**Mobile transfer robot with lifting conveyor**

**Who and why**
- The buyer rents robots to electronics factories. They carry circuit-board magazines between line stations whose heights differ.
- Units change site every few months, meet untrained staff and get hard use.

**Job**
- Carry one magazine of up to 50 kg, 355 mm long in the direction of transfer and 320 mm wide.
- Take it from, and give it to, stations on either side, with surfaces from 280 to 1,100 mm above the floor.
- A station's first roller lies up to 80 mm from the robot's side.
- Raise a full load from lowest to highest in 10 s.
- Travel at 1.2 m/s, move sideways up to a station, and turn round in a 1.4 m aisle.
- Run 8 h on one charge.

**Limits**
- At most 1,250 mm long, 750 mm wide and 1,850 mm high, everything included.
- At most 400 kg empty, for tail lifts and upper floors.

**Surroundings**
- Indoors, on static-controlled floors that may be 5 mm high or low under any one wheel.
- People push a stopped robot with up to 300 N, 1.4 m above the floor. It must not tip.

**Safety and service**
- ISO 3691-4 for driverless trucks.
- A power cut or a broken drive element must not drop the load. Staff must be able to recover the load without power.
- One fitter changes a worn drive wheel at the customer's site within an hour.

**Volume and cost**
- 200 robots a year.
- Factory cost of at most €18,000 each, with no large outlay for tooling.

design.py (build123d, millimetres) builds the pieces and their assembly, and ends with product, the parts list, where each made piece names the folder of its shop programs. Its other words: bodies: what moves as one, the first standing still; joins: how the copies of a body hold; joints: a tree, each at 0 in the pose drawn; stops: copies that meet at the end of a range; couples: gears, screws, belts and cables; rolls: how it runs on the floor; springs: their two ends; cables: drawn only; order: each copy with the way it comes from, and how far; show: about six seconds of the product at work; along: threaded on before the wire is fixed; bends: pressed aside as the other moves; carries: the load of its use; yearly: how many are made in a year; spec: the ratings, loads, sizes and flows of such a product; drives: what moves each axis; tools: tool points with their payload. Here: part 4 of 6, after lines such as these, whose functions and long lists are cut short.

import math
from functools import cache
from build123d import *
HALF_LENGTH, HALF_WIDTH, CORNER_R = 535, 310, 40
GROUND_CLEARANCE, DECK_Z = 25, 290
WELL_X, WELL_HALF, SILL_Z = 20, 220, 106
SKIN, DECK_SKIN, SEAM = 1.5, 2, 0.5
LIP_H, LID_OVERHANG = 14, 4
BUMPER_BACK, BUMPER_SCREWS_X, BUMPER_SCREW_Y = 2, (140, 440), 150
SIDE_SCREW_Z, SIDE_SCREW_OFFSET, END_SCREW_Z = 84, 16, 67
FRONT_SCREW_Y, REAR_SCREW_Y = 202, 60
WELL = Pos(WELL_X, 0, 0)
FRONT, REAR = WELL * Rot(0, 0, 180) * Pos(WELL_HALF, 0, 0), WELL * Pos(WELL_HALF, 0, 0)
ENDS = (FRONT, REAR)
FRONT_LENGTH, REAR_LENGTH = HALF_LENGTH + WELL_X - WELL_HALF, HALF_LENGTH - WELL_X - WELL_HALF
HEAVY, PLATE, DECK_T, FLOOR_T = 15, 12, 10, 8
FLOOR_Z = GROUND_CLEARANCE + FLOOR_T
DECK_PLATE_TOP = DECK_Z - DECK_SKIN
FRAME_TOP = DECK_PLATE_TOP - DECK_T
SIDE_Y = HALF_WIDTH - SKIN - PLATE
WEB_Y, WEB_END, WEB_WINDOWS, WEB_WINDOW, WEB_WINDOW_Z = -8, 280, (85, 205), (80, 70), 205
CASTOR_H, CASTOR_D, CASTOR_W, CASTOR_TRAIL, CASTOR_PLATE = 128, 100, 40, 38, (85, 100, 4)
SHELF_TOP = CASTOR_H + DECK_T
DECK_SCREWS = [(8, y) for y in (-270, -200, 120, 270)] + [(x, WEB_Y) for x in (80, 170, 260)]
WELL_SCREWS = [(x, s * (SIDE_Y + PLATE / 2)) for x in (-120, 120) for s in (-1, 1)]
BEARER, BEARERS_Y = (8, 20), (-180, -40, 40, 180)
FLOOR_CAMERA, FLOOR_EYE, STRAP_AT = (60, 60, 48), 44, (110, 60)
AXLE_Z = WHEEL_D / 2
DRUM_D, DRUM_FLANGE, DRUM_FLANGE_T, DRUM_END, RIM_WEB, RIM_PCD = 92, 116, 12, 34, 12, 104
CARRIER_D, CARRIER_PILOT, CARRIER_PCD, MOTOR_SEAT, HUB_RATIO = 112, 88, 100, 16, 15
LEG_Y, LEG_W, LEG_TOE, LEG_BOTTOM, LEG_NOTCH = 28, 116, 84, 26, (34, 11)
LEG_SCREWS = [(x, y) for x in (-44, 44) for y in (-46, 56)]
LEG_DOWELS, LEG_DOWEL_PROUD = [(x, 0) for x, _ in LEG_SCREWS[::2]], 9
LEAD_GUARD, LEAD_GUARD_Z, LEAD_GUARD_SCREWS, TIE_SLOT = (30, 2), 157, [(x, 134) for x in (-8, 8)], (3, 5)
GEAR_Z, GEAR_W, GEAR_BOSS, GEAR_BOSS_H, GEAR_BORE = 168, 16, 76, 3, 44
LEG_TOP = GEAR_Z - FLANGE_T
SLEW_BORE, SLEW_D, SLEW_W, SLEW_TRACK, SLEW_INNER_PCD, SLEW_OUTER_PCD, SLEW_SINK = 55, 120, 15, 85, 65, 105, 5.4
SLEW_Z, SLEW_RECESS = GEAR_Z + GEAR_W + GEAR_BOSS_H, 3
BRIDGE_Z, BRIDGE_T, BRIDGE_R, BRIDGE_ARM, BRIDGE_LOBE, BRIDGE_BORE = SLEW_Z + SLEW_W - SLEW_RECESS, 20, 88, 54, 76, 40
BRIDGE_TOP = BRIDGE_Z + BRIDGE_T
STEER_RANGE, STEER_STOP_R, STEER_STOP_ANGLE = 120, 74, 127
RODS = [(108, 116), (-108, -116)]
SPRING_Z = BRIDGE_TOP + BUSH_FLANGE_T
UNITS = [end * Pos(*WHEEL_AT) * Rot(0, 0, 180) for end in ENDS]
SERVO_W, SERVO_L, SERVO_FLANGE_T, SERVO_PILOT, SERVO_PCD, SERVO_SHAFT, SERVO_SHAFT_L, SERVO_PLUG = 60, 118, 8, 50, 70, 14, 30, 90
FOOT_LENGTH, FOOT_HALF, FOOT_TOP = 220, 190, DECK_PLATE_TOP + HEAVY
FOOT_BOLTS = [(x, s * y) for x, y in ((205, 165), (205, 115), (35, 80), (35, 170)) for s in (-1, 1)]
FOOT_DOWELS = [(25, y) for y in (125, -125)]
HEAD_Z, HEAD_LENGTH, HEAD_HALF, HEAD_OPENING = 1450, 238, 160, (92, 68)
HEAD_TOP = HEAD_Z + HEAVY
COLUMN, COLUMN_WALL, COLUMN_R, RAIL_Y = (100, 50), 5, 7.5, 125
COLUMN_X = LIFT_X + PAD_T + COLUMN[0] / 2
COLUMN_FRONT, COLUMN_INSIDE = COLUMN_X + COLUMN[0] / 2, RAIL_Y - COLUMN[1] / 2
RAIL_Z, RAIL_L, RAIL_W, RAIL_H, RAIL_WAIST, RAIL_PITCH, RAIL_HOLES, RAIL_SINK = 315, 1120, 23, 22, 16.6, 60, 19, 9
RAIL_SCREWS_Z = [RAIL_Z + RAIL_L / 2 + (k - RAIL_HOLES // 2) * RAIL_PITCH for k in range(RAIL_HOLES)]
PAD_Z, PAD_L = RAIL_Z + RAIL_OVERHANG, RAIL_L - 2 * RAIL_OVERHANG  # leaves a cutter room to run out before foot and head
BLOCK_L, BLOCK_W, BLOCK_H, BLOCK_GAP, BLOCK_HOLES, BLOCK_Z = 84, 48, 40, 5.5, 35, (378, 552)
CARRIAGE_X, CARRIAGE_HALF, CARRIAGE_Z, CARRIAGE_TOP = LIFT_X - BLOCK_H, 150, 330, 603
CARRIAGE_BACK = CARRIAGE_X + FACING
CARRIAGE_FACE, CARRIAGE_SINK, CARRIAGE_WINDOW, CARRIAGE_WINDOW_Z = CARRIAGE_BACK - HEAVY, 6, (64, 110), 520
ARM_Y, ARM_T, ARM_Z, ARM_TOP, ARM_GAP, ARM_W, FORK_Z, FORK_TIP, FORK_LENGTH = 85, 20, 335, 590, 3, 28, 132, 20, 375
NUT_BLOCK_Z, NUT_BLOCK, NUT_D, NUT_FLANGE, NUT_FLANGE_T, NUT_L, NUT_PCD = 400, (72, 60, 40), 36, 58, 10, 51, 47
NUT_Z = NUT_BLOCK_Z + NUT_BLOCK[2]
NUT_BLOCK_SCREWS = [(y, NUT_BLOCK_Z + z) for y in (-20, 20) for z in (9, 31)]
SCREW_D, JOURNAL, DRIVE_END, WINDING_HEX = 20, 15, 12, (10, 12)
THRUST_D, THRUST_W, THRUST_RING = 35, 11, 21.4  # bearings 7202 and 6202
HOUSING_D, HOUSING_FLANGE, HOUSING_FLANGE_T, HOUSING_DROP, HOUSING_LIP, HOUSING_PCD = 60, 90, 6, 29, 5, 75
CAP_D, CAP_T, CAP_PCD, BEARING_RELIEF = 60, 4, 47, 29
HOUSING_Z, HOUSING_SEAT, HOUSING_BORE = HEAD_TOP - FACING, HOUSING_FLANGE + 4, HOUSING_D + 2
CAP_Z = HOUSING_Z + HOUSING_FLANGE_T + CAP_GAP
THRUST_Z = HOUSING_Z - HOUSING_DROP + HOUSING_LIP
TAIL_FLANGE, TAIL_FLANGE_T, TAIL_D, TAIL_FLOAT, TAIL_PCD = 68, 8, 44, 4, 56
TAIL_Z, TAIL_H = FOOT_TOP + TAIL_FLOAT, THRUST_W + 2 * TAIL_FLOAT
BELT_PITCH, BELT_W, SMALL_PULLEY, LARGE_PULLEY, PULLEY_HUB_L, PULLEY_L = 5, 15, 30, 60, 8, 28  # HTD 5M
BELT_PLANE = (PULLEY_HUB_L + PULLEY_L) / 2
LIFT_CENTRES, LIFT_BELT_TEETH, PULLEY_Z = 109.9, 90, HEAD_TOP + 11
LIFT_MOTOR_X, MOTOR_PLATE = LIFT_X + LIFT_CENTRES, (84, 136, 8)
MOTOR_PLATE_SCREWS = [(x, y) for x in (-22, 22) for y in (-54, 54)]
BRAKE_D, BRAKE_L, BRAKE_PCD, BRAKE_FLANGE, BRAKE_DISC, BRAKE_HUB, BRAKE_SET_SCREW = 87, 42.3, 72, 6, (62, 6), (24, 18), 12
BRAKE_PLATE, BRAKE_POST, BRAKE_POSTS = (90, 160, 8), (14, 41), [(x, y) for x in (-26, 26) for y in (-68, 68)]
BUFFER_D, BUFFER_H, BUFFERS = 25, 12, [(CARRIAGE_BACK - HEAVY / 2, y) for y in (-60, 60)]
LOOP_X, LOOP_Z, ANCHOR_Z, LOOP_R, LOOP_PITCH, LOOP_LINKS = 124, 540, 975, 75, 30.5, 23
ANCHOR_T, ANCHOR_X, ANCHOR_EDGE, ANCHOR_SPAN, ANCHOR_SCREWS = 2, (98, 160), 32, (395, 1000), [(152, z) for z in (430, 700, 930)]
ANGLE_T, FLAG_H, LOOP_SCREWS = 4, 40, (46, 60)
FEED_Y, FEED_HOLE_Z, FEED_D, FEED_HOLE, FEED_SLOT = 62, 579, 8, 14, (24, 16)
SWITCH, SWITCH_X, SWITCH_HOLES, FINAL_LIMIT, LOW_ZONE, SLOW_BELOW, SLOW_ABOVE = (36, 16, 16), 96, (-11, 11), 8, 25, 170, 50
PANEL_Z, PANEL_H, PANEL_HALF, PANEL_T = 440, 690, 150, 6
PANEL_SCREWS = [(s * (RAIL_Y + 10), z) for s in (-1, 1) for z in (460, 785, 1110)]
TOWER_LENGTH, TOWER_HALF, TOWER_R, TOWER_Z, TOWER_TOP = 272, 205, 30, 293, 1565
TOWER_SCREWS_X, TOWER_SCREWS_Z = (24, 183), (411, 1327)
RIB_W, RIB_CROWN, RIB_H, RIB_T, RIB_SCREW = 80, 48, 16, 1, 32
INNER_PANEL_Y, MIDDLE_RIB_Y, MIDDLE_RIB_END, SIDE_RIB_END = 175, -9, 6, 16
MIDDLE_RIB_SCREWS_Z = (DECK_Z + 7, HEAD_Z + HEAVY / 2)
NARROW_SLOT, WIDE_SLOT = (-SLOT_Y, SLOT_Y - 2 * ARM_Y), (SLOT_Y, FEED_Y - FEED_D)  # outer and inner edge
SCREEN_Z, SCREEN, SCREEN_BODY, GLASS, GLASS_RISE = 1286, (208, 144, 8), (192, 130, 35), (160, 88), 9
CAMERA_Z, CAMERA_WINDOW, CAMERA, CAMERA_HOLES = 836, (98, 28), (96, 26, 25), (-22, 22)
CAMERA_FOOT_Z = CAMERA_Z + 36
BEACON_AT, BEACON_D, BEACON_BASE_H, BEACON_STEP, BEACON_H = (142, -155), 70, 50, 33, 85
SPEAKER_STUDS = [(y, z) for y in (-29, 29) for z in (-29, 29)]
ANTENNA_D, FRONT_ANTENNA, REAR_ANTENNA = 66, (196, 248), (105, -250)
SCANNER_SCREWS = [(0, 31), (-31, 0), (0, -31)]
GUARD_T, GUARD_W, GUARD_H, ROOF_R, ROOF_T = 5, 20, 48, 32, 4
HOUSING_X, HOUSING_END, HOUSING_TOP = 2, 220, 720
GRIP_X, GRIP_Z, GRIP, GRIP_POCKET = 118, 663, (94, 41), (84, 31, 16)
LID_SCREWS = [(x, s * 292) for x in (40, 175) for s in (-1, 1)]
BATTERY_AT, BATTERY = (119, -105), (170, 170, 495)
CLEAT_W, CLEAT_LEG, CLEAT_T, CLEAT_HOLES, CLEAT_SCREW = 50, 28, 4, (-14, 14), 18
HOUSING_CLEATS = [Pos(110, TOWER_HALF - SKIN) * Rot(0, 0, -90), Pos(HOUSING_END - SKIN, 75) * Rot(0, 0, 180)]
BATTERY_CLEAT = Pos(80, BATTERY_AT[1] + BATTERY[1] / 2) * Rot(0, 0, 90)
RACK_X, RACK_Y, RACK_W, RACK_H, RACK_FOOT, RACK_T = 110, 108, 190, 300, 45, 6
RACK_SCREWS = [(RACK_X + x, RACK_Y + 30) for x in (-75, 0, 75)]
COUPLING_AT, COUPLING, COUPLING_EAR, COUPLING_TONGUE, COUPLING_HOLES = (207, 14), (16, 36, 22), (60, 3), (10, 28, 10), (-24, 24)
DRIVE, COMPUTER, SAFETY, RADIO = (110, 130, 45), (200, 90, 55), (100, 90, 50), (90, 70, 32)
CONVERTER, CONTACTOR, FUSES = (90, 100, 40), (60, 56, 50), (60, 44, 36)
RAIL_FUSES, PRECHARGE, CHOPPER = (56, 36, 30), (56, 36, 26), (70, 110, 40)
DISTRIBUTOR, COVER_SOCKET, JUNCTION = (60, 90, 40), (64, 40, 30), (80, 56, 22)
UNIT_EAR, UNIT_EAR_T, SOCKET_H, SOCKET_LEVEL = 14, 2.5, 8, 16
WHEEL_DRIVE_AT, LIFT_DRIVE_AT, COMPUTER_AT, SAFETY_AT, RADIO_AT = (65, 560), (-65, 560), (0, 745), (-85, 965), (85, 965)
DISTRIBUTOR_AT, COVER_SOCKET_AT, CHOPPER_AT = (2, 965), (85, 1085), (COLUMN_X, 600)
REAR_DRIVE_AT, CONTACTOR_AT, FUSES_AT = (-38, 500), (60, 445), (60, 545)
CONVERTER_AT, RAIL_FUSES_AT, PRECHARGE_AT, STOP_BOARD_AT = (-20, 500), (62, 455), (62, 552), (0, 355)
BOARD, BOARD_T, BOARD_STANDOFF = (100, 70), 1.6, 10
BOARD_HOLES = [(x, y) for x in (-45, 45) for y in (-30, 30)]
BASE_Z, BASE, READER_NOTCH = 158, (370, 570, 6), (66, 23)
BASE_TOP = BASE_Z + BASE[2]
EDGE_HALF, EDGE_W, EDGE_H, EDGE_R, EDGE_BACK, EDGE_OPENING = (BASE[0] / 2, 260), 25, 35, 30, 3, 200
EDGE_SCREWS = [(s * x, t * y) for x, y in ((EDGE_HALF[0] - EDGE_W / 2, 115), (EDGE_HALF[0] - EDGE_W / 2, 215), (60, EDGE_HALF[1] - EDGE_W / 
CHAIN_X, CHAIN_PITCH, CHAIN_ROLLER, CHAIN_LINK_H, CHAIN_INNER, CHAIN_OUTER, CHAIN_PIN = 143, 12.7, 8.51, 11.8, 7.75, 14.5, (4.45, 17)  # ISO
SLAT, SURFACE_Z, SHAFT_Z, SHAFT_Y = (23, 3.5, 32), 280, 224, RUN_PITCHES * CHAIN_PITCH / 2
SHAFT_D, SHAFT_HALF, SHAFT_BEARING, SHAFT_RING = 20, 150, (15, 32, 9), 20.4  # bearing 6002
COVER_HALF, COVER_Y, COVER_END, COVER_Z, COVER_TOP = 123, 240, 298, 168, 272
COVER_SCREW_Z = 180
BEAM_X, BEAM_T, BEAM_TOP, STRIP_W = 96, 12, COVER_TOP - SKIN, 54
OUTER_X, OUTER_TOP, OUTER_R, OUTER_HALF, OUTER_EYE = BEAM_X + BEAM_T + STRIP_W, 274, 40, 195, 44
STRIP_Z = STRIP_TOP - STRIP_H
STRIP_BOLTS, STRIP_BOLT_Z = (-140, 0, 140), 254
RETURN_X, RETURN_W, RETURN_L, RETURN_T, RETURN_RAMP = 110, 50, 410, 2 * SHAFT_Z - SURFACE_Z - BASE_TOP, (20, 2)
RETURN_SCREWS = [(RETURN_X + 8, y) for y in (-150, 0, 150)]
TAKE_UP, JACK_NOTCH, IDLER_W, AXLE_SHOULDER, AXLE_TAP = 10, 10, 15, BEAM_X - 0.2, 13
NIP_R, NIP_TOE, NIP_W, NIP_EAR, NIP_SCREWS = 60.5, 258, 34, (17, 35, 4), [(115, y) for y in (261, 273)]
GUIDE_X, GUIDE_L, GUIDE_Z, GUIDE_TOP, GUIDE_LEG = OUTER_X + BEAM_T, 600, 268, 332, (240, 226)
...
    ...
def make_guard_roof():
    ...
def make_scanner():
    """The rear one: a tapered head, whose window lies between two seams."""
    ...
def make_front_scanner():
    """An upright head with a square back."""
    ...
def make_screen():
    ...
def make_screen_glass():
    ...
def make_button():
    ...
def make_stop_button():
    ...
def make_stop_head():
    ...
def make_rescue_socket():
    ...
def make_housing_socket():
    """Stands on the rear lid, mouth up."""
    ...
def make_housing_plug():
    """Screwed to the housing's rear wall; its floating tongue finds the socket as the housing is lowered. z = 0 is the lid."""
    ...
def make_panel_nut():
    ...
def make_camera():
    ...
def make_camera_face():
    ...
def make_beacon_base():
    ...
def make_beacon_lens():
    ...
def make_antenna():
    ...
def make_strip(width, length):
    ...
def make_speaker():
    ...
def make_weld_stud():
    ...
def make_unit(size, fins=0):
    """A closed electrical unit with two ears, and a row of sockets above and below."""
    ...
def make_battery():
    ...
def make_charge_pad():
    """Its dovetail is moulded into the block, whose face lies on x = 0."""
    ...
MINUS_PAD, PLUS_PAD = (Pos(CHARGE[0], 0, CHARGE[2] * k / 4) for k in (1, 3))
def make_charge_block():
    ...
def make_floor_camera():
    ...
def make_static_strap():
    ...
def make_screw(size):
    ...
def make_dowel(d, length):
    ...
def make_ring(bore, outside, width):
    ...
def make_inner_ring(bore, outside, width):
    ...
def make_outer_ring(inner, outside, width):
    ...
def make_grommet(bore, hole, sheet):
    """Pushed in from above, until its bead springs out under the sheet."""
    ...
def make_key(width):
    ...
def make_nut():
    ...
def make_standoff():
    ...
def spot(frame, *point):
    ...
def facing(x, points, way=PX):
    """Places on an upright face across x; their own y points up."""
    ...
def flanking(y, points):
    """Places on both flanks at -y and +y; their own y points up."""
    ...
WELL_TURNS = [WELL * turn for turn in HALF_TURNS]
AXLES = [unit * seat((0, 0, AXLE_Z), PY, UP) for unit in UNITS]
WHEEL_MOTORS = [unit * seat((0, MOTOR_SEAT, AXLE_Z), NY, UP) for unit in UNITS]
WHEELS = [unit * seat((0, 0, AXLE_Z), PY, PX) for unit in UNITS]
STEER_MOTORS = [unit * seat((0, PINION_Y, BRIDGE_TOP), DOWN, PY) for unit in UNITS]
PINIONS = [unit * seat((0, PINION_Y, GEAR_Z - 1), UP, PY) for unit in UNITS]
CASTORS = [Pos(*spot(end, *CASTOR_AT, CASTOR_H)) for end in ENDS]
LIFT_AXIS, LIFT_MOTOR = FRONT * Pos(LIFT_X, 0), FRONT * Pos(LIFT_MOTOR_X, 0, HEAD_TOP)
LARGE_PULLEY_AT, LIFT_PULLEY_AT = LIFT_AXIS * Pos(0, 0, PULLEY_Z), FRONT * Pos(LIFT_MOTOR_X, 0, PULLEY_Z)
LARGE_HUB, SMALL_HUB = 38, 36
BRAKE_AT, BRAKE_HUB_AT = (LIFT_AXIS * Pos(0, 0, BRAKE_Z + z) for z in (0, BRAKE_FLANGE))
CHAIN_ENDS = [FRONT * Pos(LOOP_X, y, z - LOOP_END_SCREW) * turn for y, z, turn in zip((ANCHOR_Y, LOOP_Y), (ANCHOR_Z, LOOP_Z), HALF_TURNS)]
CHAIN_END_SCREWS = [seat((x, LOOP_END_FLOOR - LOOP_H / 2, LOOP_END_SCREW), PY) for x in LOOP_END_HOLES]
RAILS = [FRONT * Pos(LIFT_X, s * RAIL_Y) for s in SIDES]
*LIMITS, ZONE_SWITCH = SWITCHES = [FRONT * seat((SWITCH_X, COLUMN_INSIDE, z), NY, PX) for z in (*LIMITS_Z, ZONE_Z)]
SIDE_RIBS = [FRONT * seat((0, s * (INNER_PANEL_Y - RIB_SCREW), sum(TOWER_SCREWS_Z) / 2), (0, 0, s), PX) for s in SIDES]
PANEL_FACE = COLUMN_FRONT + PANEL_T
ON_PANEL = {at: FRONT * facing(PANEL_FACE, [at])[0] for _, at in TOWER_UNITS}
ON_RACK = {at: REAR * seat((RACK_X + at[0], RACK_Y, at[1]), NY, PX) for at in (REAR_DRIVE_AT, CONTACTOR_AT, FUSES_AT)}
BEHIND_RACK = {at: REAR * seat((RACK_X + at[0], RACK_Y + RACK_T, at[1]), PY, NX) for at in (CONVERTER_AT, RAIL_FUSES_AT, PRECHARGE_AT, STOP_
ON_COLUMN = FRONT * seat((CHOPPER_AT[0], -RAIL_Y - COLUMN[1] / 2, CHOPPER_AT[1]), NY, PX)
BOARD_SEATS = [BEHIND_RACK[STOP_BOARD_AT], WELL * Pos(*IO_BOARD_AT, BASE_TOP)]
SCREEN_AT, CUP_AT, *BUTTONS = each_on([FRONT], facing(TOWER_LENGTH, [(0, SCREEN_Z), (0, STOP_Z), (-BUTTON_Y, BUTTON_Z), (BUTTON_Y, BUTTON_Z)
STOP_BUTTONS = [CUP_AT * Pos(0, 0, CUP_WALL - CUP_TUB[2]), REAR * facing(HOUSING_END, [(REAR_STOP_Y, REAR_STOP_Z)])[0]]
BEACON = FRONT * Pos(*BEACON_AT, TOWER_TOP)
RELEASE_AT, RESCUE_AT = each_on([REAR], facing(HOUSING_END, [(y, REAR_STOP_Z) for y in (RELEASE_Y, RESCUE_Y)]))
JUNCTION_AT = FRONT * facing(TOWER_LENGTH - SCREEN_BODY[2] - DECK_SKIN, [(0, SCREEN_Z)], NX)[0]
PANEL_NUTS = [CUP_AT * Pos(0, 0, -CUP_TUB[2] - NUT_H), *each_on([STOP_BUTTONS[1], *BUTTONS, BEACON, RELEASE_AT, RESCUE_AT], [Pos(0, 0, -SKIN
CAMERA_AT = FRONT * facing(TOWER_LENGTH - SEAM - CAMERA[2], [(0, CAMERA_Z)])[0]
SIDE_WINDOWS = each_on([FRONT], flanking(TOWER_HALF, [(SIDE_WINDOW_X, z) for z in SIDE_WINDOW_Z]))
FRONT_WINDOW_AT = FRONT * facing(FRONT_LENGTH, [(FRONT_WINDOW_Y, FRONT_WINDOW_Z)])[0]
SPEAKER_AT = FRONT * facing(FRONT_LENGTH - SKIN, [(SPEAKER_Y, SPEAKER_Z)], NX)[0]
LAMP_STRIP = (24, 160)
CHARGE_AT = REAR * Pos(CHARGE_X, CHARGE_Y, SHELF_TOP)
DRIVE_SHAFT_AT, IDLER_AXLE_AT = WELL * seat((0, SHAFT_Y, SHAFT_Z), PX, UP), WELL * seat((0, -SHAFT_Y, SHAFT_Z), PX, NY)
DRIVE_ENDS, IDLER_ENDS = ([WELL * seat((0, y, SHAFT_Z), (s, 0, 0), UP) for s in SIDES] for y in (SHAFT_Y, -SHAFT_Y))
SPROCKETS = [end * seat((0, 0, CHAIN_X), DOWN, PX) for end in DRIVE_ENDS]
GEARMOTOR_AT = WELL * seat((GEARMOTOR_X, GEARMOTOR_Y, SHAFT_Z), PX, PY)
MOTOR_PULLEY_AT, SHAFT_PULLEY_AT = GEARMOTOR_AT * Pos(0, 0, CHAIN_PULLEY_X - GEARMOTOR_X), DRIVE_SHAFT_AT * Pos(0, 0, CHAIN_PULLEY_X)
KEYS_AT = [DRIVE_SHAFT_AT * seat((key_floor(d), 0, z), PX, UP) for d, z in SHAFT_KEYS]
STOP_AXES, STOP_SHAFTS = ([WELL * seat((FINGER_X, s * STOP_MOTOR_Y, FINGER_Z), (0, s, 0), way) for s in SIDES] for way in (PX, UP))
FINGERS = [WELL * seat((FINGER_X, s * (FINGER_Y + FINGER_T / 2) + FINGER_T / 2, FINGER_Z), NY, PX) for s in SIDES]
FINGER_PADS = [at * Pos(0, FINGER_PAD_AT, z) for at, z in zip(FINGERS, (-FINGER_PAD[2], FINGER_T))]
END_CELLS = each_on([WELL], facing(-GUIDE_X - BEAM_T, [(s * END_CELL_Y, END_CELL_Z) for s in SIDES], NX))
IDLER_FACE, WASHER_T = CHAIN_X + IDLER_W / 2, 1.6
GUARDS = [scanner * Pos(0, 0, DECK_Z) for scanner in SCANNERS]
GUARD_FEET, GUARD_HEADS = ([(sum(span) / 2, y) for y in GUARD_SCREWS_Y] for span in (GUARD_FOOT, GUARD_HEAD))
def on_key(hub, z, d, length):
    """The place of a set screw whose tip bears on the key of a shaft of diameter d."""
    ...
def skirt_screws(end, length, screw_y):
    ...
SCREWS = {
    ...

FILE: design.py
    "Deck screw": ("ISO10642 M6x20", each_on(ENDS, level(DECK_SCREWS, DECK_PLATE_TOP))),
    "Well screw": ("ISO7380 M4x8", each_on([WELL], level(WELL_SCREWS, SILL_Z))),
    "Outer ring screw": ("ISO4762 M5x20", each_on(UNITS, level(SLEW_OUTER, SLEW_Z + SLEW_SINK, DOWN))),
    "Inner ring screw": ("ISO4762 M5x25", each_on(UNITS, level(SLEW_INNER, GEAR_Z + 5.5, DOWN))),
    "Leg screw": ("ISO4762 M8x25", each_on(UNITS, level(LEG_SCREWS, LEG_TOP, DOWN))),
    "Lead guard screw": ("ISO4762 M4x10", each_on(UNITS, [seat((x, LEG_Y + HEAVY + LEAD_GUARD[1], z), PY) for x, z in LEAD_GUARD_SCREWS])),
    "Carrier screw": ("ISO4762 M6x25", each_on(WHEELS, level(CARRIER_SCREWS, LEG_Y + HEAVY))),
    "Rim screw": ("ISO4762 M5x20", each_on(WHEELS, level(RIM_SCREWS, -DRUM_FLANGE_T / 2 - RIM_WEB, DOWN))),
    "Servo screw": ("ISO4762 M5x16", each_on([*WHEEL_MOTORS, LIFT_MOTOR], level(SERVO_SCREWS, -SERVO_FLANGE_T, DOWN))),
    "Steering motor screw": ("ISO4762 M5x20", each_on(UNITS, level(STEER_SCREWS, BRIDGE_TOP + SERVO_FLANGE_T))),
    "Pinion set screw": ("ISO4026 M5x6", [on_key(at, PINION_SCREW_Z, SERVO_SHAFT, 6) for at in PINIONS]),
    "Mast bolt": ("ISO4762 M10x25", each_on([FRONT], level(FOOT_BOLTS, FOOT_TOP))),
    "Rail screw": ("ISO4762 M6x20", each_on(RAILS, facing(RAIL_SINK - RAIL_H, [(0, z) for z in RAIL_SCREWS_Z], NX))),
    "Block screw": ("ISO4762 M6x16", each_on([FRONT], facing(CARRIAGE_FACE + CARRIAGE_SINK, BLOCK_SCREWS, NX))),
    "Nut block screw": ("ISO4762 M6x20", each_on([FRONT], facing(CARRIAGE_FACE + CARRIAGE_SINK, NUT_BLOCK_SCREWS, NX))),
    "Ball nut screw": ("ISO4762 M6x20", each_on([LIFT_AXIS], level(NUT_SCREWS, NUT_Z + NUT_FLANGE_T))),
    "Tail housing screw": ("ISO4762 M5x20", each_on([LIFT_AXIS], level(TAIL_SCREWS, FOOT_TOP + TAIL_FLANGE_T))),
    "Thrust housing screw": ("ISO4762 M6x20", each_on([LIFT_AXIS], level(HOUSING_SCREWS, HOUSING_Z + HOUSING_FLANGE_T))),
    "Thrust cap screw": ("ISO10642 M4x12", each_on([LIFT_AXIS], level(CAP_SCREWS, CAP_Z + CAP_T))),
    "Motor plate screw": ("ISO4762 M6x20", each_on([LIFT_MOTOR], level(MOTOR_PLATE_SCREWS, MOTOR_PLATE[2]))),
    "Pulley set screw": ("ISO4026 M5x8", [on_key(at, PULLEY_HUB_L / 2, d, 8) for at, d in (
        (LARGE_PULLEY_AT, DRIVE_END), (LIFT_PULLEY_AT, SERVO_SHAFT), (MOTOR_PULLEY_AT, SERVO_SHAFT), (SHAFT_PULLEY_AT, SHAFT_D))]),
    "Brake post screw": ("ISO4762 M6x60", each_on([BRAKE_AT], level(BRAKE_POSTS, 0))),
    "Brake screw": ("ISO4762 M4x50", each_on([BRAKE_AT], level(BRAKE_SCREWS, BRAKE_L))),
    "Brake set screw": ("ISO4026 M4x4", [on_key(BRAKE_HUB_AT, BRAKE_SET_SCREW, DRIVE_END, 4)]),
    "Loop arm screw": ("ISO4762 M5x12", each_on([FRONT], facing(CARRIAGE_BACK + ANGLE_T, [(y, LOOP_Z) for y in LOOP_SCREWS]))),
    "Anchor screw": ("ISO4762 M5x8", [FRONT * seat((x, ANCHOR_T - COLUMN_INSIDE, z), PY) for x, z in ANCHOR_SCREWS]),
    "Fixed end screw": ("ISO7380 M5x12", each_on(CHAIN_ENDS[:1], CHAIN_END_SCREWS)),
    "Moving end screw": ("ISO7380 M5x8", each_on(CHAIN_ENDS[1:], CHAIN_END_SCREWS)),
    "Chopper screw": ("ISO4762 M4x8", each_on([ON_COLUMN], level(unit_screws(CHOPPER), UNIT_EAR_T))),
    "Switch screw": ("ISO4762 M4x16", each_on(SWITCHES, level([(x, 0) for x in SWITCH_HOLES], SWITCH[2] - 6))),
    "Panel screw": ("ISO4762 M5x12", each_on([FRONT], facing(PANEL_FACE, PANEL_SCREWS))),
    "Tower unit screw": ("ISO4762 M4x8", each_on([FRONT], facing(PANEL_FACE + UNIT_EAR_T, TOWER_UNIT_SCREWS))),
    "Camera screw": ("ISO4762 M4x8", each_on([CAMERA_AT], level([(x, 0) for x in CAMERA_HOLES], -DECK_SKIN, DOWN))),
    "Camera bracket screw": ("ISO4762 M4x8", each_on([FRONT], facing(PANEL_FACE + DECK_SKIN, [(y, CAMERA_FOOT_Z) for y in CAMERA_HOLES]))),
    "Inner panel screw": ("ISO7380 M5x10", each_on([FRONT], facing(-RIB_T, INNER_PANEL_SCREWS, NX))),
    "Screen screw": ("ISO4762 M4x12", each_on([JUNCTION_AT], level(CLAMP_HOLES, UNIT_EAR_T))),
    "Tower screw": ("ISO7380 M8x12", each_on([FRONT], flanking(TOWER_HALF, [(x, z) for x in TOWER_SCREWS_X for z in TOWER_SCREWS_Z]))),
    "Skirt screw": ("ISO7380 M8x10", skirt_screws(FRONT, FRONT_LENGTH, FRONT_SCREW_Y) + skirt_screws(REAR, REAR_LENGTH, REAR_SCREW_Y)),
    "Sill screw": ("ISO7380 M8x10", each_on([WELL], flanking(HALF_WIDTH, [(s * (WELL_HALF - SIDE_SCREW_OFFSET), SIDE_SCREW_Z) for s in SIDES]))),
    "Bumper screw": ("ISO7380 M4x8", [turn * Pos(0, 0, GROUND_CLEARANCE) * at * Pos(0, 0, BUMPER_BACK) for turn in HALF_TURNS for at in BUMPER_SCREWS]),
    "Guard foot screw": ("ISO10642 M4x12", each_on(GUARDS, level(GUARD_FEET, 0, DOWN))),
    "Guard roof screw": ("ISO7380 M4x10", each_on(GUARDS, level(GUARD_HEADS, GUARD_T + GUARD_H + ROOF_T))),
    "Scanner screw": ("ISO4762 M4x16", each_on(GUARDS, level(SCANNER_SCREWS, GUARD_T + 2))),
    "Charge block screw": ("ISO4762 M5x16", each_on([REAR], level(CHARGE_FEET, SHELF_TOP + 8))),
    "Lid screw": ("ISO7380 M5x12", each_on([REAR], level(LID_SCREWS, DECK_Z))),
    "Cleat screw": ("ISO4762 M5x12", each_on([REAR * Pos(0, 0, DECK_Z + CLEAT_T)], CLEAT_FEET)),
    "Battery screw": ("ISO4762 M5x12", each_on([REAR * BATTERY_CLEAT], facing(CLEAT_T, [(y, DECK_Z + CLEAT_SCREW) for y in CLEAT_HOLES]))),
    "Rack screw": ("ISO4762 M5x16", each_on([REAR], level(RACK_SCREWS, DECK_Z + RACK_T))),
    "Rack unit screw": ("ISO4762 M4x8", [REAR * seat((RACK_X + x, RACK_Y - UNIT_EAR_T, z), NY) for x, z in RACK_UNIT_SCREWS]),
    "Converter screw": ("ISO4762 M4x8", each_on([BEHIND_RACK[CONVERTER_AT]], level(unit_screws(CONVERTER), UNIT_EAR_T))),
    "Module screw": ("ISO4762 M4x8", [BEHIND_RACK[at] * place for size, at in BACK_UNITS[1:] for place in level(unit_screws(size), UNIT_EAR_T)]),
    "Housing screw": ("ISO7380 M4x6", each_on(each_on([REAR], HOUSING_CLEATS), facing(-SKIN, [(y, DECK_Z + CLEAT_SCREW) for y in CLEAT_HOLES], NX))),
    "Socket screw": ("ISO4762 M4x12", each_on([REAR], level(COUPLING_FEET, DECK_Z + COUPLING_EAR[1]))),
    "Plug screw": ("ISO7380 M4x8", each_on([REAR], COUPLING_SCREWS)),
    "Board screw": ("ISO4762 M3x6", each_on(BOARD_SEATS, level(BOARD_HOLES, BOARD_STANDOFF + BOARD_T))),
    "Fork screw": ("ISO4762 M8x16", each_on([WELL], level(FORK_SCREWS, BASE_TOP))),
    "Beam screw": ("ISO10642 M6x16", each_on([WELL], level(BEAM_FEET, BASE_Z, DOWN))),
    "Strip bolt": ("ISO10642 M6x80", each_on(WELL_TURNS, facing(GUIDE_X, [(y, STRIP_BOLT_Z) for y in STRIP_BOLTS]))),
    "Guide screw": ("ISO4762 M6x20", each_on(WELL_TURNS, facing(GUIDE_X + BEAM_T, [(y, GUIDE_SCREW_Z) for y in GUIDE_SCREWS]))),
    "Return strip screw": ("ISO7380 M4x10", each_on(WELL_TURNS, level(RETURN_SCREWS, BASE_TOP + RETURN_T))),
    "End photocell screw": ("ISO4762 M4x25", each_on(END_CELLS, level([(0, y) for y in END_CELL_HOLES], END_CELL[2]))),
    "Sprocket set screw": ("ISO4026 M5x12", [on_key(at, SPROCKET_SCREW_Z, SHAFT_BEARING[0], 12) for at in SPROCKETS]),
    "Jack screw": ("ISO4762 M5x55", [WELL * seat((s * (BEAM_X + BEAM_T / 2), JACK_NOTCH + SKIN - COVER_END, SHAFT_Z), NY) for s in SIDES]),
    "Idler screw": ("ISO4762 M6x12", each_on(IDLER_ENDS, [Pos(0, 0, IDLER_FACE + WASHER_T)])),
    "Gearmotor screw": ("ISO4762 M5x12", each_on([GEARMOTOR_AT], level(circle(GEARMOTOR_PCD, 4, 45), GEARMOTOR_BRACKET[2]))),
    "Gearmotor foot screw": ("ISO4762 M5x10", each_on([WELL], level(shifted(GEARMOTOR_SCREWS, (GEARMOTOR_X, GEARMOTOR_Y)), BASE_TOP + GEARMOTOR_BRACKET[2]))),
    "Stop motor screw": ("ISO7380 M3x10", each_on(STOP_AXES, level(STOP_MOTOR_SCREWS, STOP_SEAT))),
    "Stop block screw": ("ISO4762 M6x20", each_on([WELL], facing(-BEAM_X - BEAM_T, STOP_BLOCK_SCREWS, NX))),
    "Nip guard screw": ("ISO7380 M4x10", each_on([WELL], level(NIP_FEET, BASE_TOP + NIP_EAR[2]))),
    "Edge screw": ("ISO7380 M4x8", each_on([WELL], level(EDGE_SCREWS, BASE_Z - EDGE_BACK, DOWN))),
    "Base screw": ("ISO10642 M4x12", each_on([WELL], level(READER_FEET + PHOTOCELL_FEET, BASE_Z, DOWN))),
    "Cover screw": ("ISO7380 M5x10", each_on([WELL], flanking(COVER_END, [(s * (BEAM_X + BEAM_T / 2), COVER_SCREW_Z) for s in SIDES]))),
    "Deck sheet screw": ("ISO7380 M4x10", each_on([WELL], level(DECK_SHEET_HOLES, COVER_TOP))),
}


def screws(name):
    size, places = SCREWS[name]
    return [at * make_screw(size) for at in places]


if __name__ == "__main__":
    assembly = Compound(children=[
        Pos(0, 0, GROUND_CLEARANCE) * make_floor_plate(),  # Floor plate-1
        *[end * Pos(0, 0, FLOOR_Z) * make_bulkhead() for end in ENDS],  # Bulkhead
        *[turn * Pos(0, -SIDE_Y, FLOOR_Z) * make_side_plate() for turn in WELL_TURNS],  # Side plate
        *[end * Pos(0, WEB_Y, FLOOR_Z) * make_web() for end in ENDS],  # Web
        *[end * Pos(0, 0, CASTOR_H) * make_shelf() for end in ENDS],  # Shelf
        *[FRONT * Pos(FRONT_LENGTH - SKIN, s * FRONT_SCREW_Y, FLOOR_Z) * make_skirt_lug() for s in SIDES],  # Skirt lug
        *[REAR * Pos(REAR_LENGTH - SKIN, s * REAR_SCREW_Y, FLOOR_Z) * make_skirt_lug() for s in SIDES],  # Skirt lug
        FRONT * Pos(0, 0, FRAME_TOP) * make_front_deck_plate(),  # Front deck plate-1
        REAR * Pos(0, 0, FRAME_TOP) * make_rear_deck_plate(),  # Rear deck plate-1
        *[WELL * Pos(0, y, SILL_Z - DECK_SKIN) * make_well_bearer() for y in BEARERS_Y],  # Well bearer
        WELL * Pos(0, 0, SILL_Z - DECK_SKIN) * make_well_floor(),  # Well floor-1
        WELL * Pos(0, 0, FLOOR_Z) * make_floor_camera(),  # Floor camera-1
        WELL * Pos(*STRAP_AT, GROUND_CLEARANCE) * make_static_strap(),  # Static strap-1
        *[at * make_castor_plate() for at in CASTORS],  # Castor plate
        *[at * make_castor_fork() for at in CASTORS],  # Castor fork
        *[at * CASTOR_AXLE * make_castor_wheel() for at in CASTORS],  # Castor wheel

        *[at * make_guide_rod() for at in each_on(UNITS, level(RODS, FLOOR_Z))],  # Guide rod
        *[UNITS[0] * at * make_fixed_bush() for at in level(RODS, BRIDGE_TOP)],  # Fixed bush
        *[UNITS[1] * at * make_guide_bush() for at in level(RODS, BRIDGE_TOP)],  # Guide bush
        *[UNITS[1] * at * make_rear_spring() for at in level(RODS, SPRING_Z)],  # Rear spring
        *[unit * Pos(0, 0, BRIDGE_Z) * make_bridge() for unit in UNITS],  # Bridge
        *[unit * Pos(STEER_STOP_R, 0, BRIDGE_Z) * make_home_switch() for unit in UNITS],  # Home switch
        *[at * make_dowel(8, 24) for at in each_on(UNITS, level(STEER_STOPS, BRIDGE_Z - 13))],  # Stop pin
        *[unit * Pos(STEER_STOP_R, 0, BRIDGE_Z - 26) * make_dowel(8, 24) for unit in UNITS],  # Steering pin
        *[unit * Pos(0, 0, SLEW_Z) * make_slew_outer_ring() for unit in UNITS],  # Slew outer ring
        *[unit * Pos(0, 0, SLEW_Z) * make_slew_inner_ring() for unit in UNITS],  # Slew inner ring
        *[unit * Pos(0, 0, GEAR_Z) * make_steering_gear() for unit in UNITS],  # Steering gear

        *[at * make_steering_motor() for at in STEER_MOTORS],  # Steering motor
        *[at * make_steering_shaft() for at in STEER_MOTORS],  # Steering motor shaft
        *[at * make_pinion() for at in PINIONS],  # Pinion
        *[unit * Pos(0, LEG_Y, AXLE_Z) * make_leg() for unit in UNITS],  # Leg
        *[unit * Pos(0, 0, LEG_TOP) * make_leg_flange() for unit in UNITS],  # Leg flange
        *[at * make_dowel(6, 24) for at in each_on(UNITS, level(LEG_DOWELS, GEAR_Z - LEG_DOWEL_PROUD))],  # Leg dowel
        *[unit * make_lead_guard() for unit in UNITS],  # Lead guard
        *[at * make_hub_carrier() for at in WHEELS],  # Hub carrier
        *[at * make_hub_drum() for at in WHEELS],  # Hub drum
        *[at * make_hub_sun() for at in AXLES],  # Hub sun
        *[at * make_rim() for at in WHEELS],  # Rim
        *[at * make_tyre() for at in WHEELS],  # Tyre
        *[at * make_servo() for at in (*WHEEL_MOTORS, LIFT_MOTOR)],  # Servo
        *[at * make_servo_shaft() for at in (*WHEEL_MOTORS, LIFT_MOTOR)],  # Servo shaft

        FRONT * Pos(0, 0, DECK_PLATE_TOP) * make_mast_foot(),  # Mast foot-1
        FRONT * Pos(COLUMN_X, RAIL_Y, FOOT_TOP) * make_switch_column(),  # Switch column-1
        FRONT * Pos(COLUMN_X, -RAIL_Y, FOOT_TOP) * make_anchor_column(),  # Anchor column-1
        FRONT * Pos(0, 0, HEAD_Z) * make_mast_head(),  # Mast head-1
        *[at * Pos(0, 0, PAD_Z) * make_rail_pad() for at in RAILS],  # Rail pad
        *[FRONT * seat((0, s * (RAIL_Y + COLUMN[1] / 2), z), (0, 0, s), PX) * make_shell_bracket() for s in SIDES for z in TOWER_SCREWS_Z],  # Shell bracket
        *[at * make_dowel(8, 24) for at in each_on([FRONT], level(FOOT_DOWELS, FRAME_TOP + 1))],  # Mast dowel
        *[at * Pos(0, 0, RAIL_Z) * make_rail() for at in RAILS],  # Rail
        *[at * Pos(0, 0, z) * make_rail_block() for at in RAILS for z in BLOCK_Z],  # Rail block
        *[at * make_buffer() for at in each_on([FRONT], level(BUFFERS, FOOT_TOP) + level(BUFFERS, HEAD_Z, DOWN))],  # Buffer
        FRONT * Pos(CARRIAGE_FACE, 0, CARRIAGE_Z) * make_carriage_plate(),  # Carriage plate-1
        *[FRONT * Pos(0, s * ARM_Y, FORK_Z) * make_fork_arm() for s in SIDES],  # Fork arm
        LIFT_AXIS * Pos(0, 0, NUT_BLOCK_Z) * make_nut_block(),  # Nut block-1
        LIFT_AXIS * Pos(0, 0, NUT_Z) * make_ball_nut(),  # Ball nut-1
        LIFT_AXIS * Pos(0, 0, SCREW_Z) * make_ball_screw(),  # Ball screw-1
        LIFT_AXIS * Pos(0, 0, FOOT_TOP) * make_tail_housing(),  # Tail housing-1
        LIFT_AXIS * Pos(0, 0, TAIL_Z) * make_outer_ring(THRUST_RING, THRUST_D, THRUST_W),  # Tail outer ring-1
        LIFT_AXIS * Pos(0, 0, TAIL_Z) * make_inner_ring(JOURNAL, THRUST_RING, THRUST_W),  # Tail inner ring-1
        LIFT_AXIS * Pos(0, 0, HOUSING_Z) * make_thrust_housing(),  # Thrust housing-1
        *[LIFT_AXIS * Pos(0, 0, THRUST_Z + k * THRUST_W) * make_outer_ring(THRUST_RING, THRUST_D, THRUST_W) for k in range(2)],  # Thrust outer ring
        *[LIFT_AXIS * Pos(0, 0, THRUST_Z + k * THRUST_W) * make_inner_ring(JOURNAL, THRUST_RING, THRUST_W) for k in range(2)],  # Thrust inner ring
        LIFT_AXIS * Pos(0, 0, THRUST_TOP) * make_thrust_collar(),  # Thrust collar-1
        LIFT_AXIS * Pos(0, 0, LOCK_NUT_Z) * make_lock_nut(),  # Lock nut-1
        LIFT_AXIS * Pos(0, 0, CAP_Z) * make_thrust_cap(),  # Thrust cap-1
        LARGE_PULLEY_AT * make_pulley(LARGE_PULLEY, DRIVE_END, LARGE_HUB),  # Screw pulley-1
        *[at * make_pulley(SMALL_PULLEY, SERVO_SHAFT, SMALL_HUB) for at in (LIFT_PULLEY_AT, MOTOR_PULLEY_AT)],  # Motor pulley
        LARGE_PULLEY_AT * Pos(0, 0, BELT_PLANE) * make_belt(LIFT_BELT_TEETH, LARGE_PULLEY, SMALL_PULLEY, LIFT_CENTRES),  # Lift belt-1
        LIFT_MOTOR * make_motor_plate(),  # Motor plate-1
        *[LIFT_AXIS * at * make_brake_post() for at in level(BRAKE_POSTS, HEAD_TOP)],  # Brake post
        BRAKE_AT * Pos(0, 0, -BRAKE_PLATE[2]) * make_brake_plate(),  # Brake plate-1
        BRAKE_AT * make_lift_brake(),  # Lift brake-1
        BRAKE_HUB_AT * make_brake_disc(),  # Brake disc-1
        BRAKE_HUB_AT * make_brake_hub(),  # Brake hub-1
        FRONT * Pos(0, 0, LOOP_Z) * make_loop_arm(),  # Loop arm-1
        FRONT * Pos(0, 0, ANCHOR_SPAN[0]) * make_loop_anchor(),  # Loop anchor-1
        FRONT * Pos(LOOP_X, 0, 0) * make_energy_chain(),  # Energy chain-1
        *[at * make_chain_end() for at in CHAIN_ENDS],  # Chain end
        *[at * make_limit_switch() for at in LIMITS],  # Limit switch
        ZONE_SWITCH * make_limit_switch(),  # Zone switch-1

        FRONT * Pos(COLUMN_FRONT, 0, PANEL_Z) * make_electrical_panel(),  # Electrical panel-1
        *[at * make_unit(DRIVE, 9) for at in (ON_PANEL[WHEEL_DRIVE_AT], ON_RACK[REAR_DRIVE_AT])],  # Servo drive
        ON_PANEL[LIFT_DRIVE_AT] * make_unit(DRIVE, 9),  # Lift drive-1
        ON_PANEL[COMPUTER_AT] * make_unit(COMPUTER, 15),  # Computer-1
        ON_PANEL[SAFETY_AT] * make_unit(SAFETY),  # Safety controller-1
        ON_PANEL[RADIO_AT] * make_unit(RADIO),  # Radio unit-1
        ON_PANEL[DISTRIBUTOR_AT] * make_unit(DISTRIBUTOR),  # Distributor-1
        ON_PANEL[COVER_SOCKET_AT] * make_unit(COVER_SOCKET),  # Cover socket-1
        ON_COLUMN * make_unit(CHOPPER, 7),  # Brake chopper-1
        FRONT * Pos(PANEL_FACE, 0, CAMERA_Z) * make_camera_bracket(),  # Camera bracket-1
        CAMERA_AT * make_camera(),  # Camera-1
        CAMERA_AT * Pos(0, 0, CAMERA[2] - 1.5) * make_camera_face(),  # Camera face-1
        FRONT * Pos(0, 0, DECK_Z + SEAM) * make_inner_panel(),  # Inner panel-1
        FRONT * Pos(0, MIDDLE_RIB_Y, sum(MIDDLE_RIB_SCREWS_Z) / 2) * make_middle_rib(),  # Middle rib-1
        *[at * make_side_rib() for at in SIDE_RIBS],  # Side rib
        FRONT * Pos(0, 0, FOOT_TOP) * make_slot_brush(*NARROW_SLOT),  # Narrow brush-1
        FRONT * Pos(0, 0, FOOT_TOP) * make_slot_brush(*WIDE_SLOT),  # Wide brush-1
        FRONT * Pos(0, 0, TOWER_Z) * make_tower_shell(),  # Tower shell-1
        FRONT * Pos(0, 0, TOWER_TOP - SKIN) * make_tower_cap(),  # Tower cap-1
        LIFT_AXIS * Pos(0, 0, TOWER_TOP) * make_hole_plug(),  # Hole plug-1
        SCREEN_AT * make_screen(),  # Screen-1
        SCREEN_AT * Pos(0, GLASS_RISE, SCREEN[2] - 2) * make_screen_glass(),  # Screen glass-1
        SCREEN_AT * make_screen_clamp(),  # Screen clamp-1
        JUNCTION_AT * make_junction(),  # Cover junction-1
        *[at * make_button() for at in (*BUTTONS, RELEASE_AT)],  # Button
        CUP_AT * make_stop_cup(),  # Stop cup-1
        *[at * make_stop_button() for at in STOP_BUTTONS],  # Stop button
        *[at * make_stop_head() for at in STOP_BUTTONS],  # Stop head
        *[at * make_panel_nut() for at in PANEL_NUTS],  # Panel nut
        BEACON * make_beacon_base(),  # Beacon base-1
        BEACON * Pos(0, 0, BEACON_BASE_H) * make_beacon_lens(),  # Beacon lens-1
        *[at * make_side_window() for at in SIDE_WINDOWS],  # Side window
        FRONT_WINDOW_AT * make_front_window(),  # Front window-1
        *[at * make_strip(*LAMP_STRIP) for at in (*SIDE_WINDOWS, FRONT_WINDOW_AT * Rot(0, 0, 90))],  # Lamp strip

        FRONT * Pos(0, 0, FLOOR_Z) * make_front_skirt(),  # Front skirt-1
        FRONT * Pos(0, 0, DECK_PLATE_TOP) * make_front_deck(),  # Front deck-1
        *[SPEAKER_AT * Pos(*p) * make_weld_stud() for p in SPEAKER_STUDS],  # Weld stud
        SPEAKER_AT * Pos(0, 0, 1) * make_speaker(),  # Speaker-1
        *[SPEAKER_AT * Pos(*p, 3) * make_nut() for p in SPEAKER_STUDS],  # Speaker nut
        REAR * Pos(0, 0, FLOOR_Z) * make_rear_skirt(),  # Rear skirt-1
        REAR * Pos(0, 0, DECK_PLATE_TOP) * make_rear_lid(),  # Rear lid-1
        REAR * Pos(0, 0, DECK_Z - LIP_H) * make_lid_rim(),  # Lid rim-1
        *[turn * Pos(0, -HALF_WIDTH, FLOOR_Z) * make_sill() for turn in WELL_TURNS],  # Sill
        *[turn * Pos(0, 0, GROUND_CLEARANCE) * make_bumper() for turn in HALF_TURNS],  # Bumper
        *[at * make_antenna() for at in (FRONT * Pos(*FRONT_ANTENNA, DECK_Z), REAR * Pos(*REAR_ANTENNA, DECK_Z))],  # Antenna
        *[at * make_guard_foot() for at in GUARDS],  # Guard foot
        *[at * Pos(0, 0, GUARD_T) * make_guard_post() for at in GUARDS],  # Guard post
        *[at * Pos(0, 0, GUARD_T + GUARD_H) * make_guard_roof() for at in GUARDS],  # Guard roof
        GUARDS[0] * Pos(0, 0, GUARD_T) * make_front_scanner(),  # Front scanner-1
        GUARDS[1] * Pos(0, 0, GUARD_T) * make_scanner(),  # Scanner-1

        CHARGE_AT * make_charge_block(),  # Charge block-1
        CHARGE_AT * PLUS_PAD * make_charge_pad(),  # Plus pad-1
        CHARGE_AT * MINUS_PAD * make_charge_pad(),  # Minus pad-1
        REAR * Pos(*BATTERY_AT, SHELF_TOP) * make_battery(),  # Battery-1
        REAR * BATTERY_CLEAT * Pos(0, 0, DECK_Z) * make_battery_cleat(),  # Battery cleat-1
        *[REAR * at * Pos(0, 0, DECK_Z) * make_housing_cleat() for at in HOUSING_CLEATS],  # Housing cleat
        REAR * Pos(RACK_X, RACK_Y, DECK_Z) * make_rack(),  # Rack-1
        ON_RACK[CONTACTOR_AT] * make_unit(CONTACTOR),  # Contactor-1
        ON_RACK[FUSES_AT] * make_unit(FUSES),  # Fuse block-1
        BEHIND_RACK[CONVERTER_AT] * make_unit(CONVERTER, 7),  # Converter-1
        BEHIND_RACK[RAIL_FUSES_AT] * make_unit(RAIL_FUSES),  # Rail fuses-1
        BEHIND_RACK[PRECHARGE_AT] * make_unit(PRECHARGE),  # Precharge unit-1
        *[at * make_standoff() for at in each_on(BOARD_SEATS, level(BOARD_HOLES, 0))],  # Standoff
        BOARD_SEATS[0] * Pos(0, 0, BOARD_STANDOFF) * make_stop_board(),  # Stop board-1
        REAR * Pos(0, 0, DECK_Z) * make_housing_shell(),  # Housing shell-1
        REAR * Pos(0, 0, DECK_Z) * make_housing_wall(),  # Housing wall-1
        REAR * Pos(0, 0, HOUSING_TOP - SKIN) * make_housing_cap(),  # Housing cap-1
        *[REAR * at * make_grip() for at in flanking(TOWER_HALF, [(GRIP_X, GRIP_Z)])],  # Grip
        RESCUE_AT * make_rescue_socket(),  # Rescue socket-1
        REAR * Pos(*COUPLING_AT, DECK_Z) * make_housing_socket(),  # Housing socket-1
        REAR * Pos(*COUPLING_AT, DECK_Z) * make_housing_plug(),  # Housing plug-1

        WELL * Pos(0, 0, BASE_Z) * make_conveyor_base(),  # Conveyor base-1
        WELL * Pos(0, 0, BASE_Z) * make_safety_edge(),  # Safety edge-1
        *[turn * Pos(0, 0, BASE_TOP) * make_nip_guard() for turn in WELL_TURNS],  # Nip guard
        *[turn * Pos(0, 0, BASE_TOP) * make_mirrored_nip_guard() for turn in WELL_TURNS],  # Mirrored nip guard
        WELL * Pos(*FEED_AT, BASE_Z) * make_grommet(FEED_D, FEED_HOLE, BASE[2]),  # Feed grommet-1
        WELL * Pos(-BEAM_X, 0, BASE_TOP) * make_left_beam(),  # Left beam-1
        WELL * Pos(BEAM_X, 0, BASE_TOP) * make_right_beam(),  # Right beam-1
        *[turn * Pos(OUTER_X, 0, BASE_TOP) * make_outer_beam() for turn in WELL_TURNS],  # Outer beam
        *[turn * Pos(BEAM_X + BEAM_T, 0, STRIP_Z) * make_wear_strip() for turn in WELL_TURNS],  # Wear strip
        *[turn * Pos(RETURN_X, 0, BASE_TOP) * make_return_strip() for turn in WELL_TURNS],  # Return strip
        *[turn * Pos(GUIDE_X, 0, GUIDE_LEG[1]) * make_guide() for turn in WELL_TURNS],  # Guide
        DRIVE_SHAFT_AT * make_drive_shaft(),  # Drive shaft-1
        *[at * make_key(KEYS[SHAFT_BEARING[0]][0]) for at in KEYS_AT[:2]],  # Sprocket key
        KEYS_AT[2] * make_key(KEYS[SHAFT_D][0]),  # Pulley key-1
        *[at * Pos(0, 0, BEAM_X) * make_outer_ring(SHAFT_RING, *SHAFT_BEARING[1:]) for at in DRIVE_ENDS],  # Shaft outer ring
        *[at * Pos(0, 0, BEAM_X) * make_inner_ring(SHAFT_BEARING[0], SHAFT_RING, SHAFT_BEARING[2]) for at in DRIVE_ENDS],  # Shaft inner ring
        *[at * make_sprocket() for at in SPROCKETS],  # Sprocket
        SHAFT_PULLEY_AT * make_pulley(SMALL_PULLEY, SHAFT_D, LARGE_HUB),  # Shaft pulley-1
        IDLER_AXLE_AT * make_idler_axle(),  # Idler axle-1
        *[at * Pos(0, 0, BEAM_X + BEAM_T) * make_idler_spacer() for at in IDLER_ENDS],  # Idler spacer
        *[at * Pos(0, 0, CHAIN_X) * make_idler_race() for at in IDLER_ENDS],  # Idler race
        *[at * Pos(0, 0, CHAIN_X) * make_idler_sprocket() for at in IDLER_ENDS],  # Idler sprocket
        *[at * Pos(0, 0, IDLER_FACE) * make_ring(6.4, 18, WASHER_T) for at in IDLER_ENDS],  # Idler washer
        *[WELL * seat((s * CHAIN_X, 0, SHAFT_Z), PX, PY) * make_plate_chain() for s in SIDES],  # Plate chain
        WELL * Pos(GEARMOTOR_X, GEARMOTOR_Y, BASE_TOP) * make_gearmotor_bracket(),  # Gearmotor bracket-1
        GEARMOTOR_AT * make_gearmotor(),  # Gearmotor-1
        GEARMOTOR_AT * make_gearmotor_shaft(),  # Gearmotor shaft-1
        MOTOR_PULLEY_AT * Pos(0, 0, BELT_PLANE) * make_belt(CHAIN_BELT_TEETH, SMALL_PULLEY, SMALL_PULLEY, CHAIN_CENTRES),  # Conveyor belt-1
        *[at * make_stop_block() for at in STOP_AXES],  # Stop block
        *[at * make_stop_motor() for at in STOP_AXES],  # Stop motor
        *[at * make_stop_shaft() for at in STOP_SHAFTS],  # Stop motor shaft
        *[at * make_stop_finger() for at in FINGERS],  # Stop finger
        *[at * make_finger_pad() for at in FINGER_PADS],  # Finger pad
        *[turn * Pos(0, READER_BACK, READER_Z) * make_reader() for turn in WELL_TURNS],  # Code reader
        *[turn * seat((0, READER_BACK + READER_DEPTH - 3, READER_Z), PY) * make_reader_glass() for turn in WELL_TURNS],  # Reader glass
        *[WELL * Pos(*p, BASE_TOP) * make_photocell() for p in PHOTOCELLS],  # Photocell
        *[at * make_end_photocell() for at in END_CELLS],  # End photocell
        BOARD_SEATS[1] * Pos(0, 0, BOARD_STANDOFF) * make_conveyor_board(),  # Conveyor board-1
        *[turn * Pos(0, 0, COVER_Z) * make_end_cover() for turn in WELL_TURNS],  # End cover
        WELL * Pos(0, 0, BEAM_TOP) * make_deck_sheet(),  # Deck sheet-1

        *screws("Castor screw"),  # Castor screw
        *screws("Floor camera screw"),  # Floor camera screw
        *screws("Strap screw"),  # Strap screw
        *screws("Rod foot screw"),  # Rod foot screw
        *screws("Rod head screw"),  # Rod head screw
        *screws("Deck screw"),  # Deck screw
        *screws("Well screw"),  # Well screw
        *screws("Outer ring screw"),  # Outer ring screw
        *screws("Inner ring screw"),  # Inner ring screw
        *screws("Leg screw"),  # Leg screw
        *screws("Lead guard screw"),  # Lead guard screw
        *screws("Carrier screw"),  # Carrier screw
        *screws("Rim screw"),  # Rim screw
        *screws("Servo screw"),  # Servo screw
        *screws("Steering motor screw"),  # Steering motor screw
        *screws("Pinion set screw"),  # Pinion set screw
        *screws("Mast bolt"),  # Mast bolt
        *screws("Rail screw"),  # Rail screw
        *screws("Block screw"),  # Block screw
        *screws("Nut block screw"),  # Nut block screw
        *screws("Ball nut screw"),  # Ball nut screw
        *screws("Tail housing screw"),  # Tail housing screw
        *screws("Thrust housing screw"),  # Thrust housing screw
        *screws("Thrust cap screw"),  # Thrust cap screw
        *screws("Motor plate screw"),  # Motor plate screw
        *screws("Pulley set screw"),  # Pulley set screw
        *screws("Brake post screw"),  # Brake post screw
        *screws("Brake screw"),  # Brake screw
        *screws("Brake set screw"),  # Brake set screw
        *screws("Loop arm screw"),  # Loop arm screw
        *screws("Anchor screw"),  # Anchor screw
        *screws("Fixed end screw"),  # Fixed end screw
        *screws("Moving end screw"),  # Moving end screw
        *screws("Chopper screw"),  # Chopper screw
        *screws("Switch screw"),  # Switch screw
        *screws("Panel screw"),  # Panel screw
        *screws("Tower unit screw"),  # Tower unit screw
        *screws("Camera screw"),  # Camera screw
        *screws("Camera bracket screw"),  # Camera bracket screw
        *screws("Inner panel screw"),  # Inner panel screw
        *screws("Screen screw"),  # Screen screw

        *screws("Tower screw"),  # Tower screw
        *screws("Skirt screw"),  # Skirt screw
        *screws("Sill screw"),  # Sill screw
        *screws("Bumper screw"),  # Bumper screw
        *screws("Guard foot screw"),  # Guard foot screw
        *screws("Guard roof screw"),  # Guard roof screw
        *screws("Scanner screw"),  # Scanner screw
        *screws("Charge block screw"),  # Charge block screw
        *screws("Lid screw"),  # Lid screw
        *screws("Cleat screw"),  # Cleat screw
        *screws("Battery screw"),  # Battery screw
        *screws("Rack screw"),  # Rack screw
        *screws("Rack unit screw"),  # Rack unit screw
        *screws("Converter screw"),  # Converter screw
        *screws("Module screw"),  # Module screw
        *screws("Housing screw"),  # Housing screw
        *screws("Socket screw"),  # Socket screw
        *screws("Plug screw"),  # Plug screw
        *screws("Board screw"),  # Board screw
        *screws("Fork screw"),  # Fork screw
        *screws("Beam screw"),  # Beam screw
        *screws("Strip bolt"),  # Strip bolt
        *screws("Guide screw"),  # Guide screw
        *screws("Return strip screw"),  # Return strip screw
        *screws("End photocell screw"),  # End photocell screw
        *screws("Sprocket set screw"),  # Sprocket set screw
        *screws("Jack screw"),  # Jack screw
        *screws("Idler screw"),  # Idler screw
        *screws("Gearmotor screw"),  # Gearmotor screw
        *screws("Gearmotor foot screw"),  # Gearmotor foot screw
        *screws("Stop motor screw"),  # Stop motor screw
        *screws("Stop block screw"),  # Stop block screw
        *screws("Nip guard screw"),  # Nip guard screw
        *screws("Edge screw"),  # Edge screw
        *screws("Base screw"),  # Base screw
        *screws("Cover screw"),  # Cover screw
        *screws("Deck sheet screw"),  # Deck sheet screw
    ])


# ================================================================ what is made, and what is bought
def made(folder, material, finish, **more):
    return {"folder": folder, "material": material, "finish": finish, **more}


def bought(name, material, finish, grams, **more):
    return {"bought": name, "material": material, "finish": finish, "grams": grams, **more}


def thread(places, d, depth, male=False, pitch=None):
    return [{"male": male, "d": d, "pitch": pitch or PITCH[d], "from": spot(at, 0, 0, 0), "to": spot(at, 0, 0, -depth)} for at in places]


STEEL, SHEET, ALUMINIUM, SHAFT_STEEL, GEAR_STEEL = "mild steel S235", "steel DC01", "aluminium 6061-T6", "steel C45", "alloy steel 42CrMo4"
WHITE, BLACK, DARK, ZINC, BLACKENED, BRIGHT = "#ececec paint", "#1b1b1d paint", "#28292b plastic", "zinc steel", "blackened steel", "aluminium"
ORIGIN = [Pos(0, 0, 0)]
PANEL_THREAD = thread(ORIGIN, 22, 14, True, 1)
SERVO = "servo motor 60 mm, 48 V, 400 W, 1.27 N m, 3000 rpm, with spring brake and multi-turn encoder"
STEERING_MOTOR = "servo gear motor 48 V, 100 W, 25:1, 7.5 N m, with absolute encoder"
HUB = f"planetary hub reducer {HUB_RATIO}:1, 60 N m, with wheel bearings and lip seal"
SLEW = "sealed crossed roller slewing bearing, bore 55, outside 120, 15 high, 29.5 kN"
CASTOR = "heavy-duty swivel castor with polyurethane wheel 100 x 40, 128 high, holes 80 x 60, 300 kg"
RAIL = "profile rail 25 with two standard carriages, 1120 long, 26.5 kN"
BALL_SCREW = "ball screw and nut 20 x 10, thread 1122 long, 11 kN, ends machined to order"
BRAKE = "spring-applied brake 4 N m, 24 V 20 W, 87 x 42.3, with flange"
ENERGY_CHAIN = f"energy chain, inside 25 x 19, bend radius {LOOP_R}, {LOOP_LINKS} links, with two end brackets"
THRUST_BEARING = "angular contact ball bearing 7202 B, 15 x 35 x 11, sealed, matched for a light preload face to face"
IDLER = "idler sprocket 08B-1, 22 teeth, on a sealed ball bearing, bore 15"
GEARMOTOR = "brushless gear motor 62 mm, 24 V, 60 W, 50:1, 8 N m, with built-in driver"
STOP_MOTOR = "gear motor with encoder, 36 x 110, 24 V 17 W, 110 rpm, 1.5 N m, keyed shaft 8"
STOP_BUTTON = "emergency stop for a 22 mm hole, mushroom head 40, two opening contacts 24 V 3 A"
TOUCH_SCREEN, STEREO_CAMERA = "touch screen 7 inch, 24 V 6 W, with a foam pad behind its bezel", "stereo depth camera, 5 V 3 W"
SIGNAL_LAMP, CODE_READER, CHARGE_CONTACT = "LED beacon 70 mm, 24 V 3 W, M22 stem", "code reader 24 V 3 W", "charging contact block, 2 poles, 60 V 40 A"

PIECES = {
    "Floor plate": made("floor_plate", STEEL, BLACK),
    "Bulkhead": made("bulkhead", STEEL, BLACK),
    "Side plate": made("side_plate", STEEL, BLACK),
    "Web": made("web", STEEL, BLACK),
    "Shelf": made("shelf", STEEL, BLACK),
    "Skirt lug": made("skirt_lug", STEEL, BLACK),
    "Front deck plate": made("front_deck_plate", STEEL, BLACK),
    "Rear deck plate": made("rear_deck_plate", STEEL, BLACK),
    "Well bearer": made("well_bearer", STEEL, BLACK),
    "Well floor": made("well_floor", SHEET, BLACK),
    "Guide rod": made("guide_rod", SHAFT_STEEL, "steel"),
    "Guide bush": made("guide_bush", "phosphor bronze", "bronze"),
    "Fixed bush": made("fixed_bush", SHAFT_STEEL, BLACKENED),
    "Rear spring": made("rear_spring", "spring steel", BLACKENED),
    "Bridge": made("bridge", STEEL, BLACKENED),
    "Steering gear": made("steering_gear", GEAR_STEEL, "steel"),
    "Pinion": made("pinion", GEAR_STEEL, "steel"),
    "Leg": made("leg", STEEL, BLACKENED),
    "Leg flange": made("leg_flange", STEEL, BLACKENED),
    "Lead guard": made("lead_guard", SHEET, ZINC),
    "Rim": made("rim", SHAFT_STEEL, BLACKENED),
    "Mast foot": made("mast_foot", STEEL, BLACK),
    "Switch column": made("switch_column", STEEL, BLACK),
    "Anchor column": made("anchor_column", STEEL, BLACK),
    "Mast head": made("mast_head", STEEL, BLACK),
    "Rail pad": made("rail_pad", STEEL, BLACK),
    "Shell bracket": made("shell_bracket", STEEL, BLACK),
    "Carriage plate": made("carriage_plate", STEEL, BLACK),
    "Fork arm": made("fork_arm", "structural steel S355", BLACK),
    "Nut block": made("nut_block", STEEL, BLACKENED),
    "Tail housing": made("tail_housing", SHAFT_STEEL, BLACKENED),
    "Thrust housing": made("thrust_housing", SHAFT_STEEL, BLACKENED),
    "Thrust cap": made("thrust_cap", SHAFT_STEEL, BLACKENED),
    "Thrust collar": made("thrust_collar", SHAFT_STEEL, BLACKENED),
    "Motor plate": made("motor_plate", STEEL, ZINC),
    "Brake post": made("brake_post", SHAFT_STEEL, BLACKENED),
    "Brake plate": made("brake_plate", STEEL, ZINC),
    "Loop arm": made("loop_arm", STEEL, ZINC),
    "Loop anchor": made("loop_anchor", SHEET, ZINC),
    "Electrical panel": made("electrical_panel", ALUMINIUM, BRIGHT),
    "Camera bracket": made("camera_bracket", SHEET, BLACK),
    "Inner panel": made("inner_panel", SHEET, WHITE),
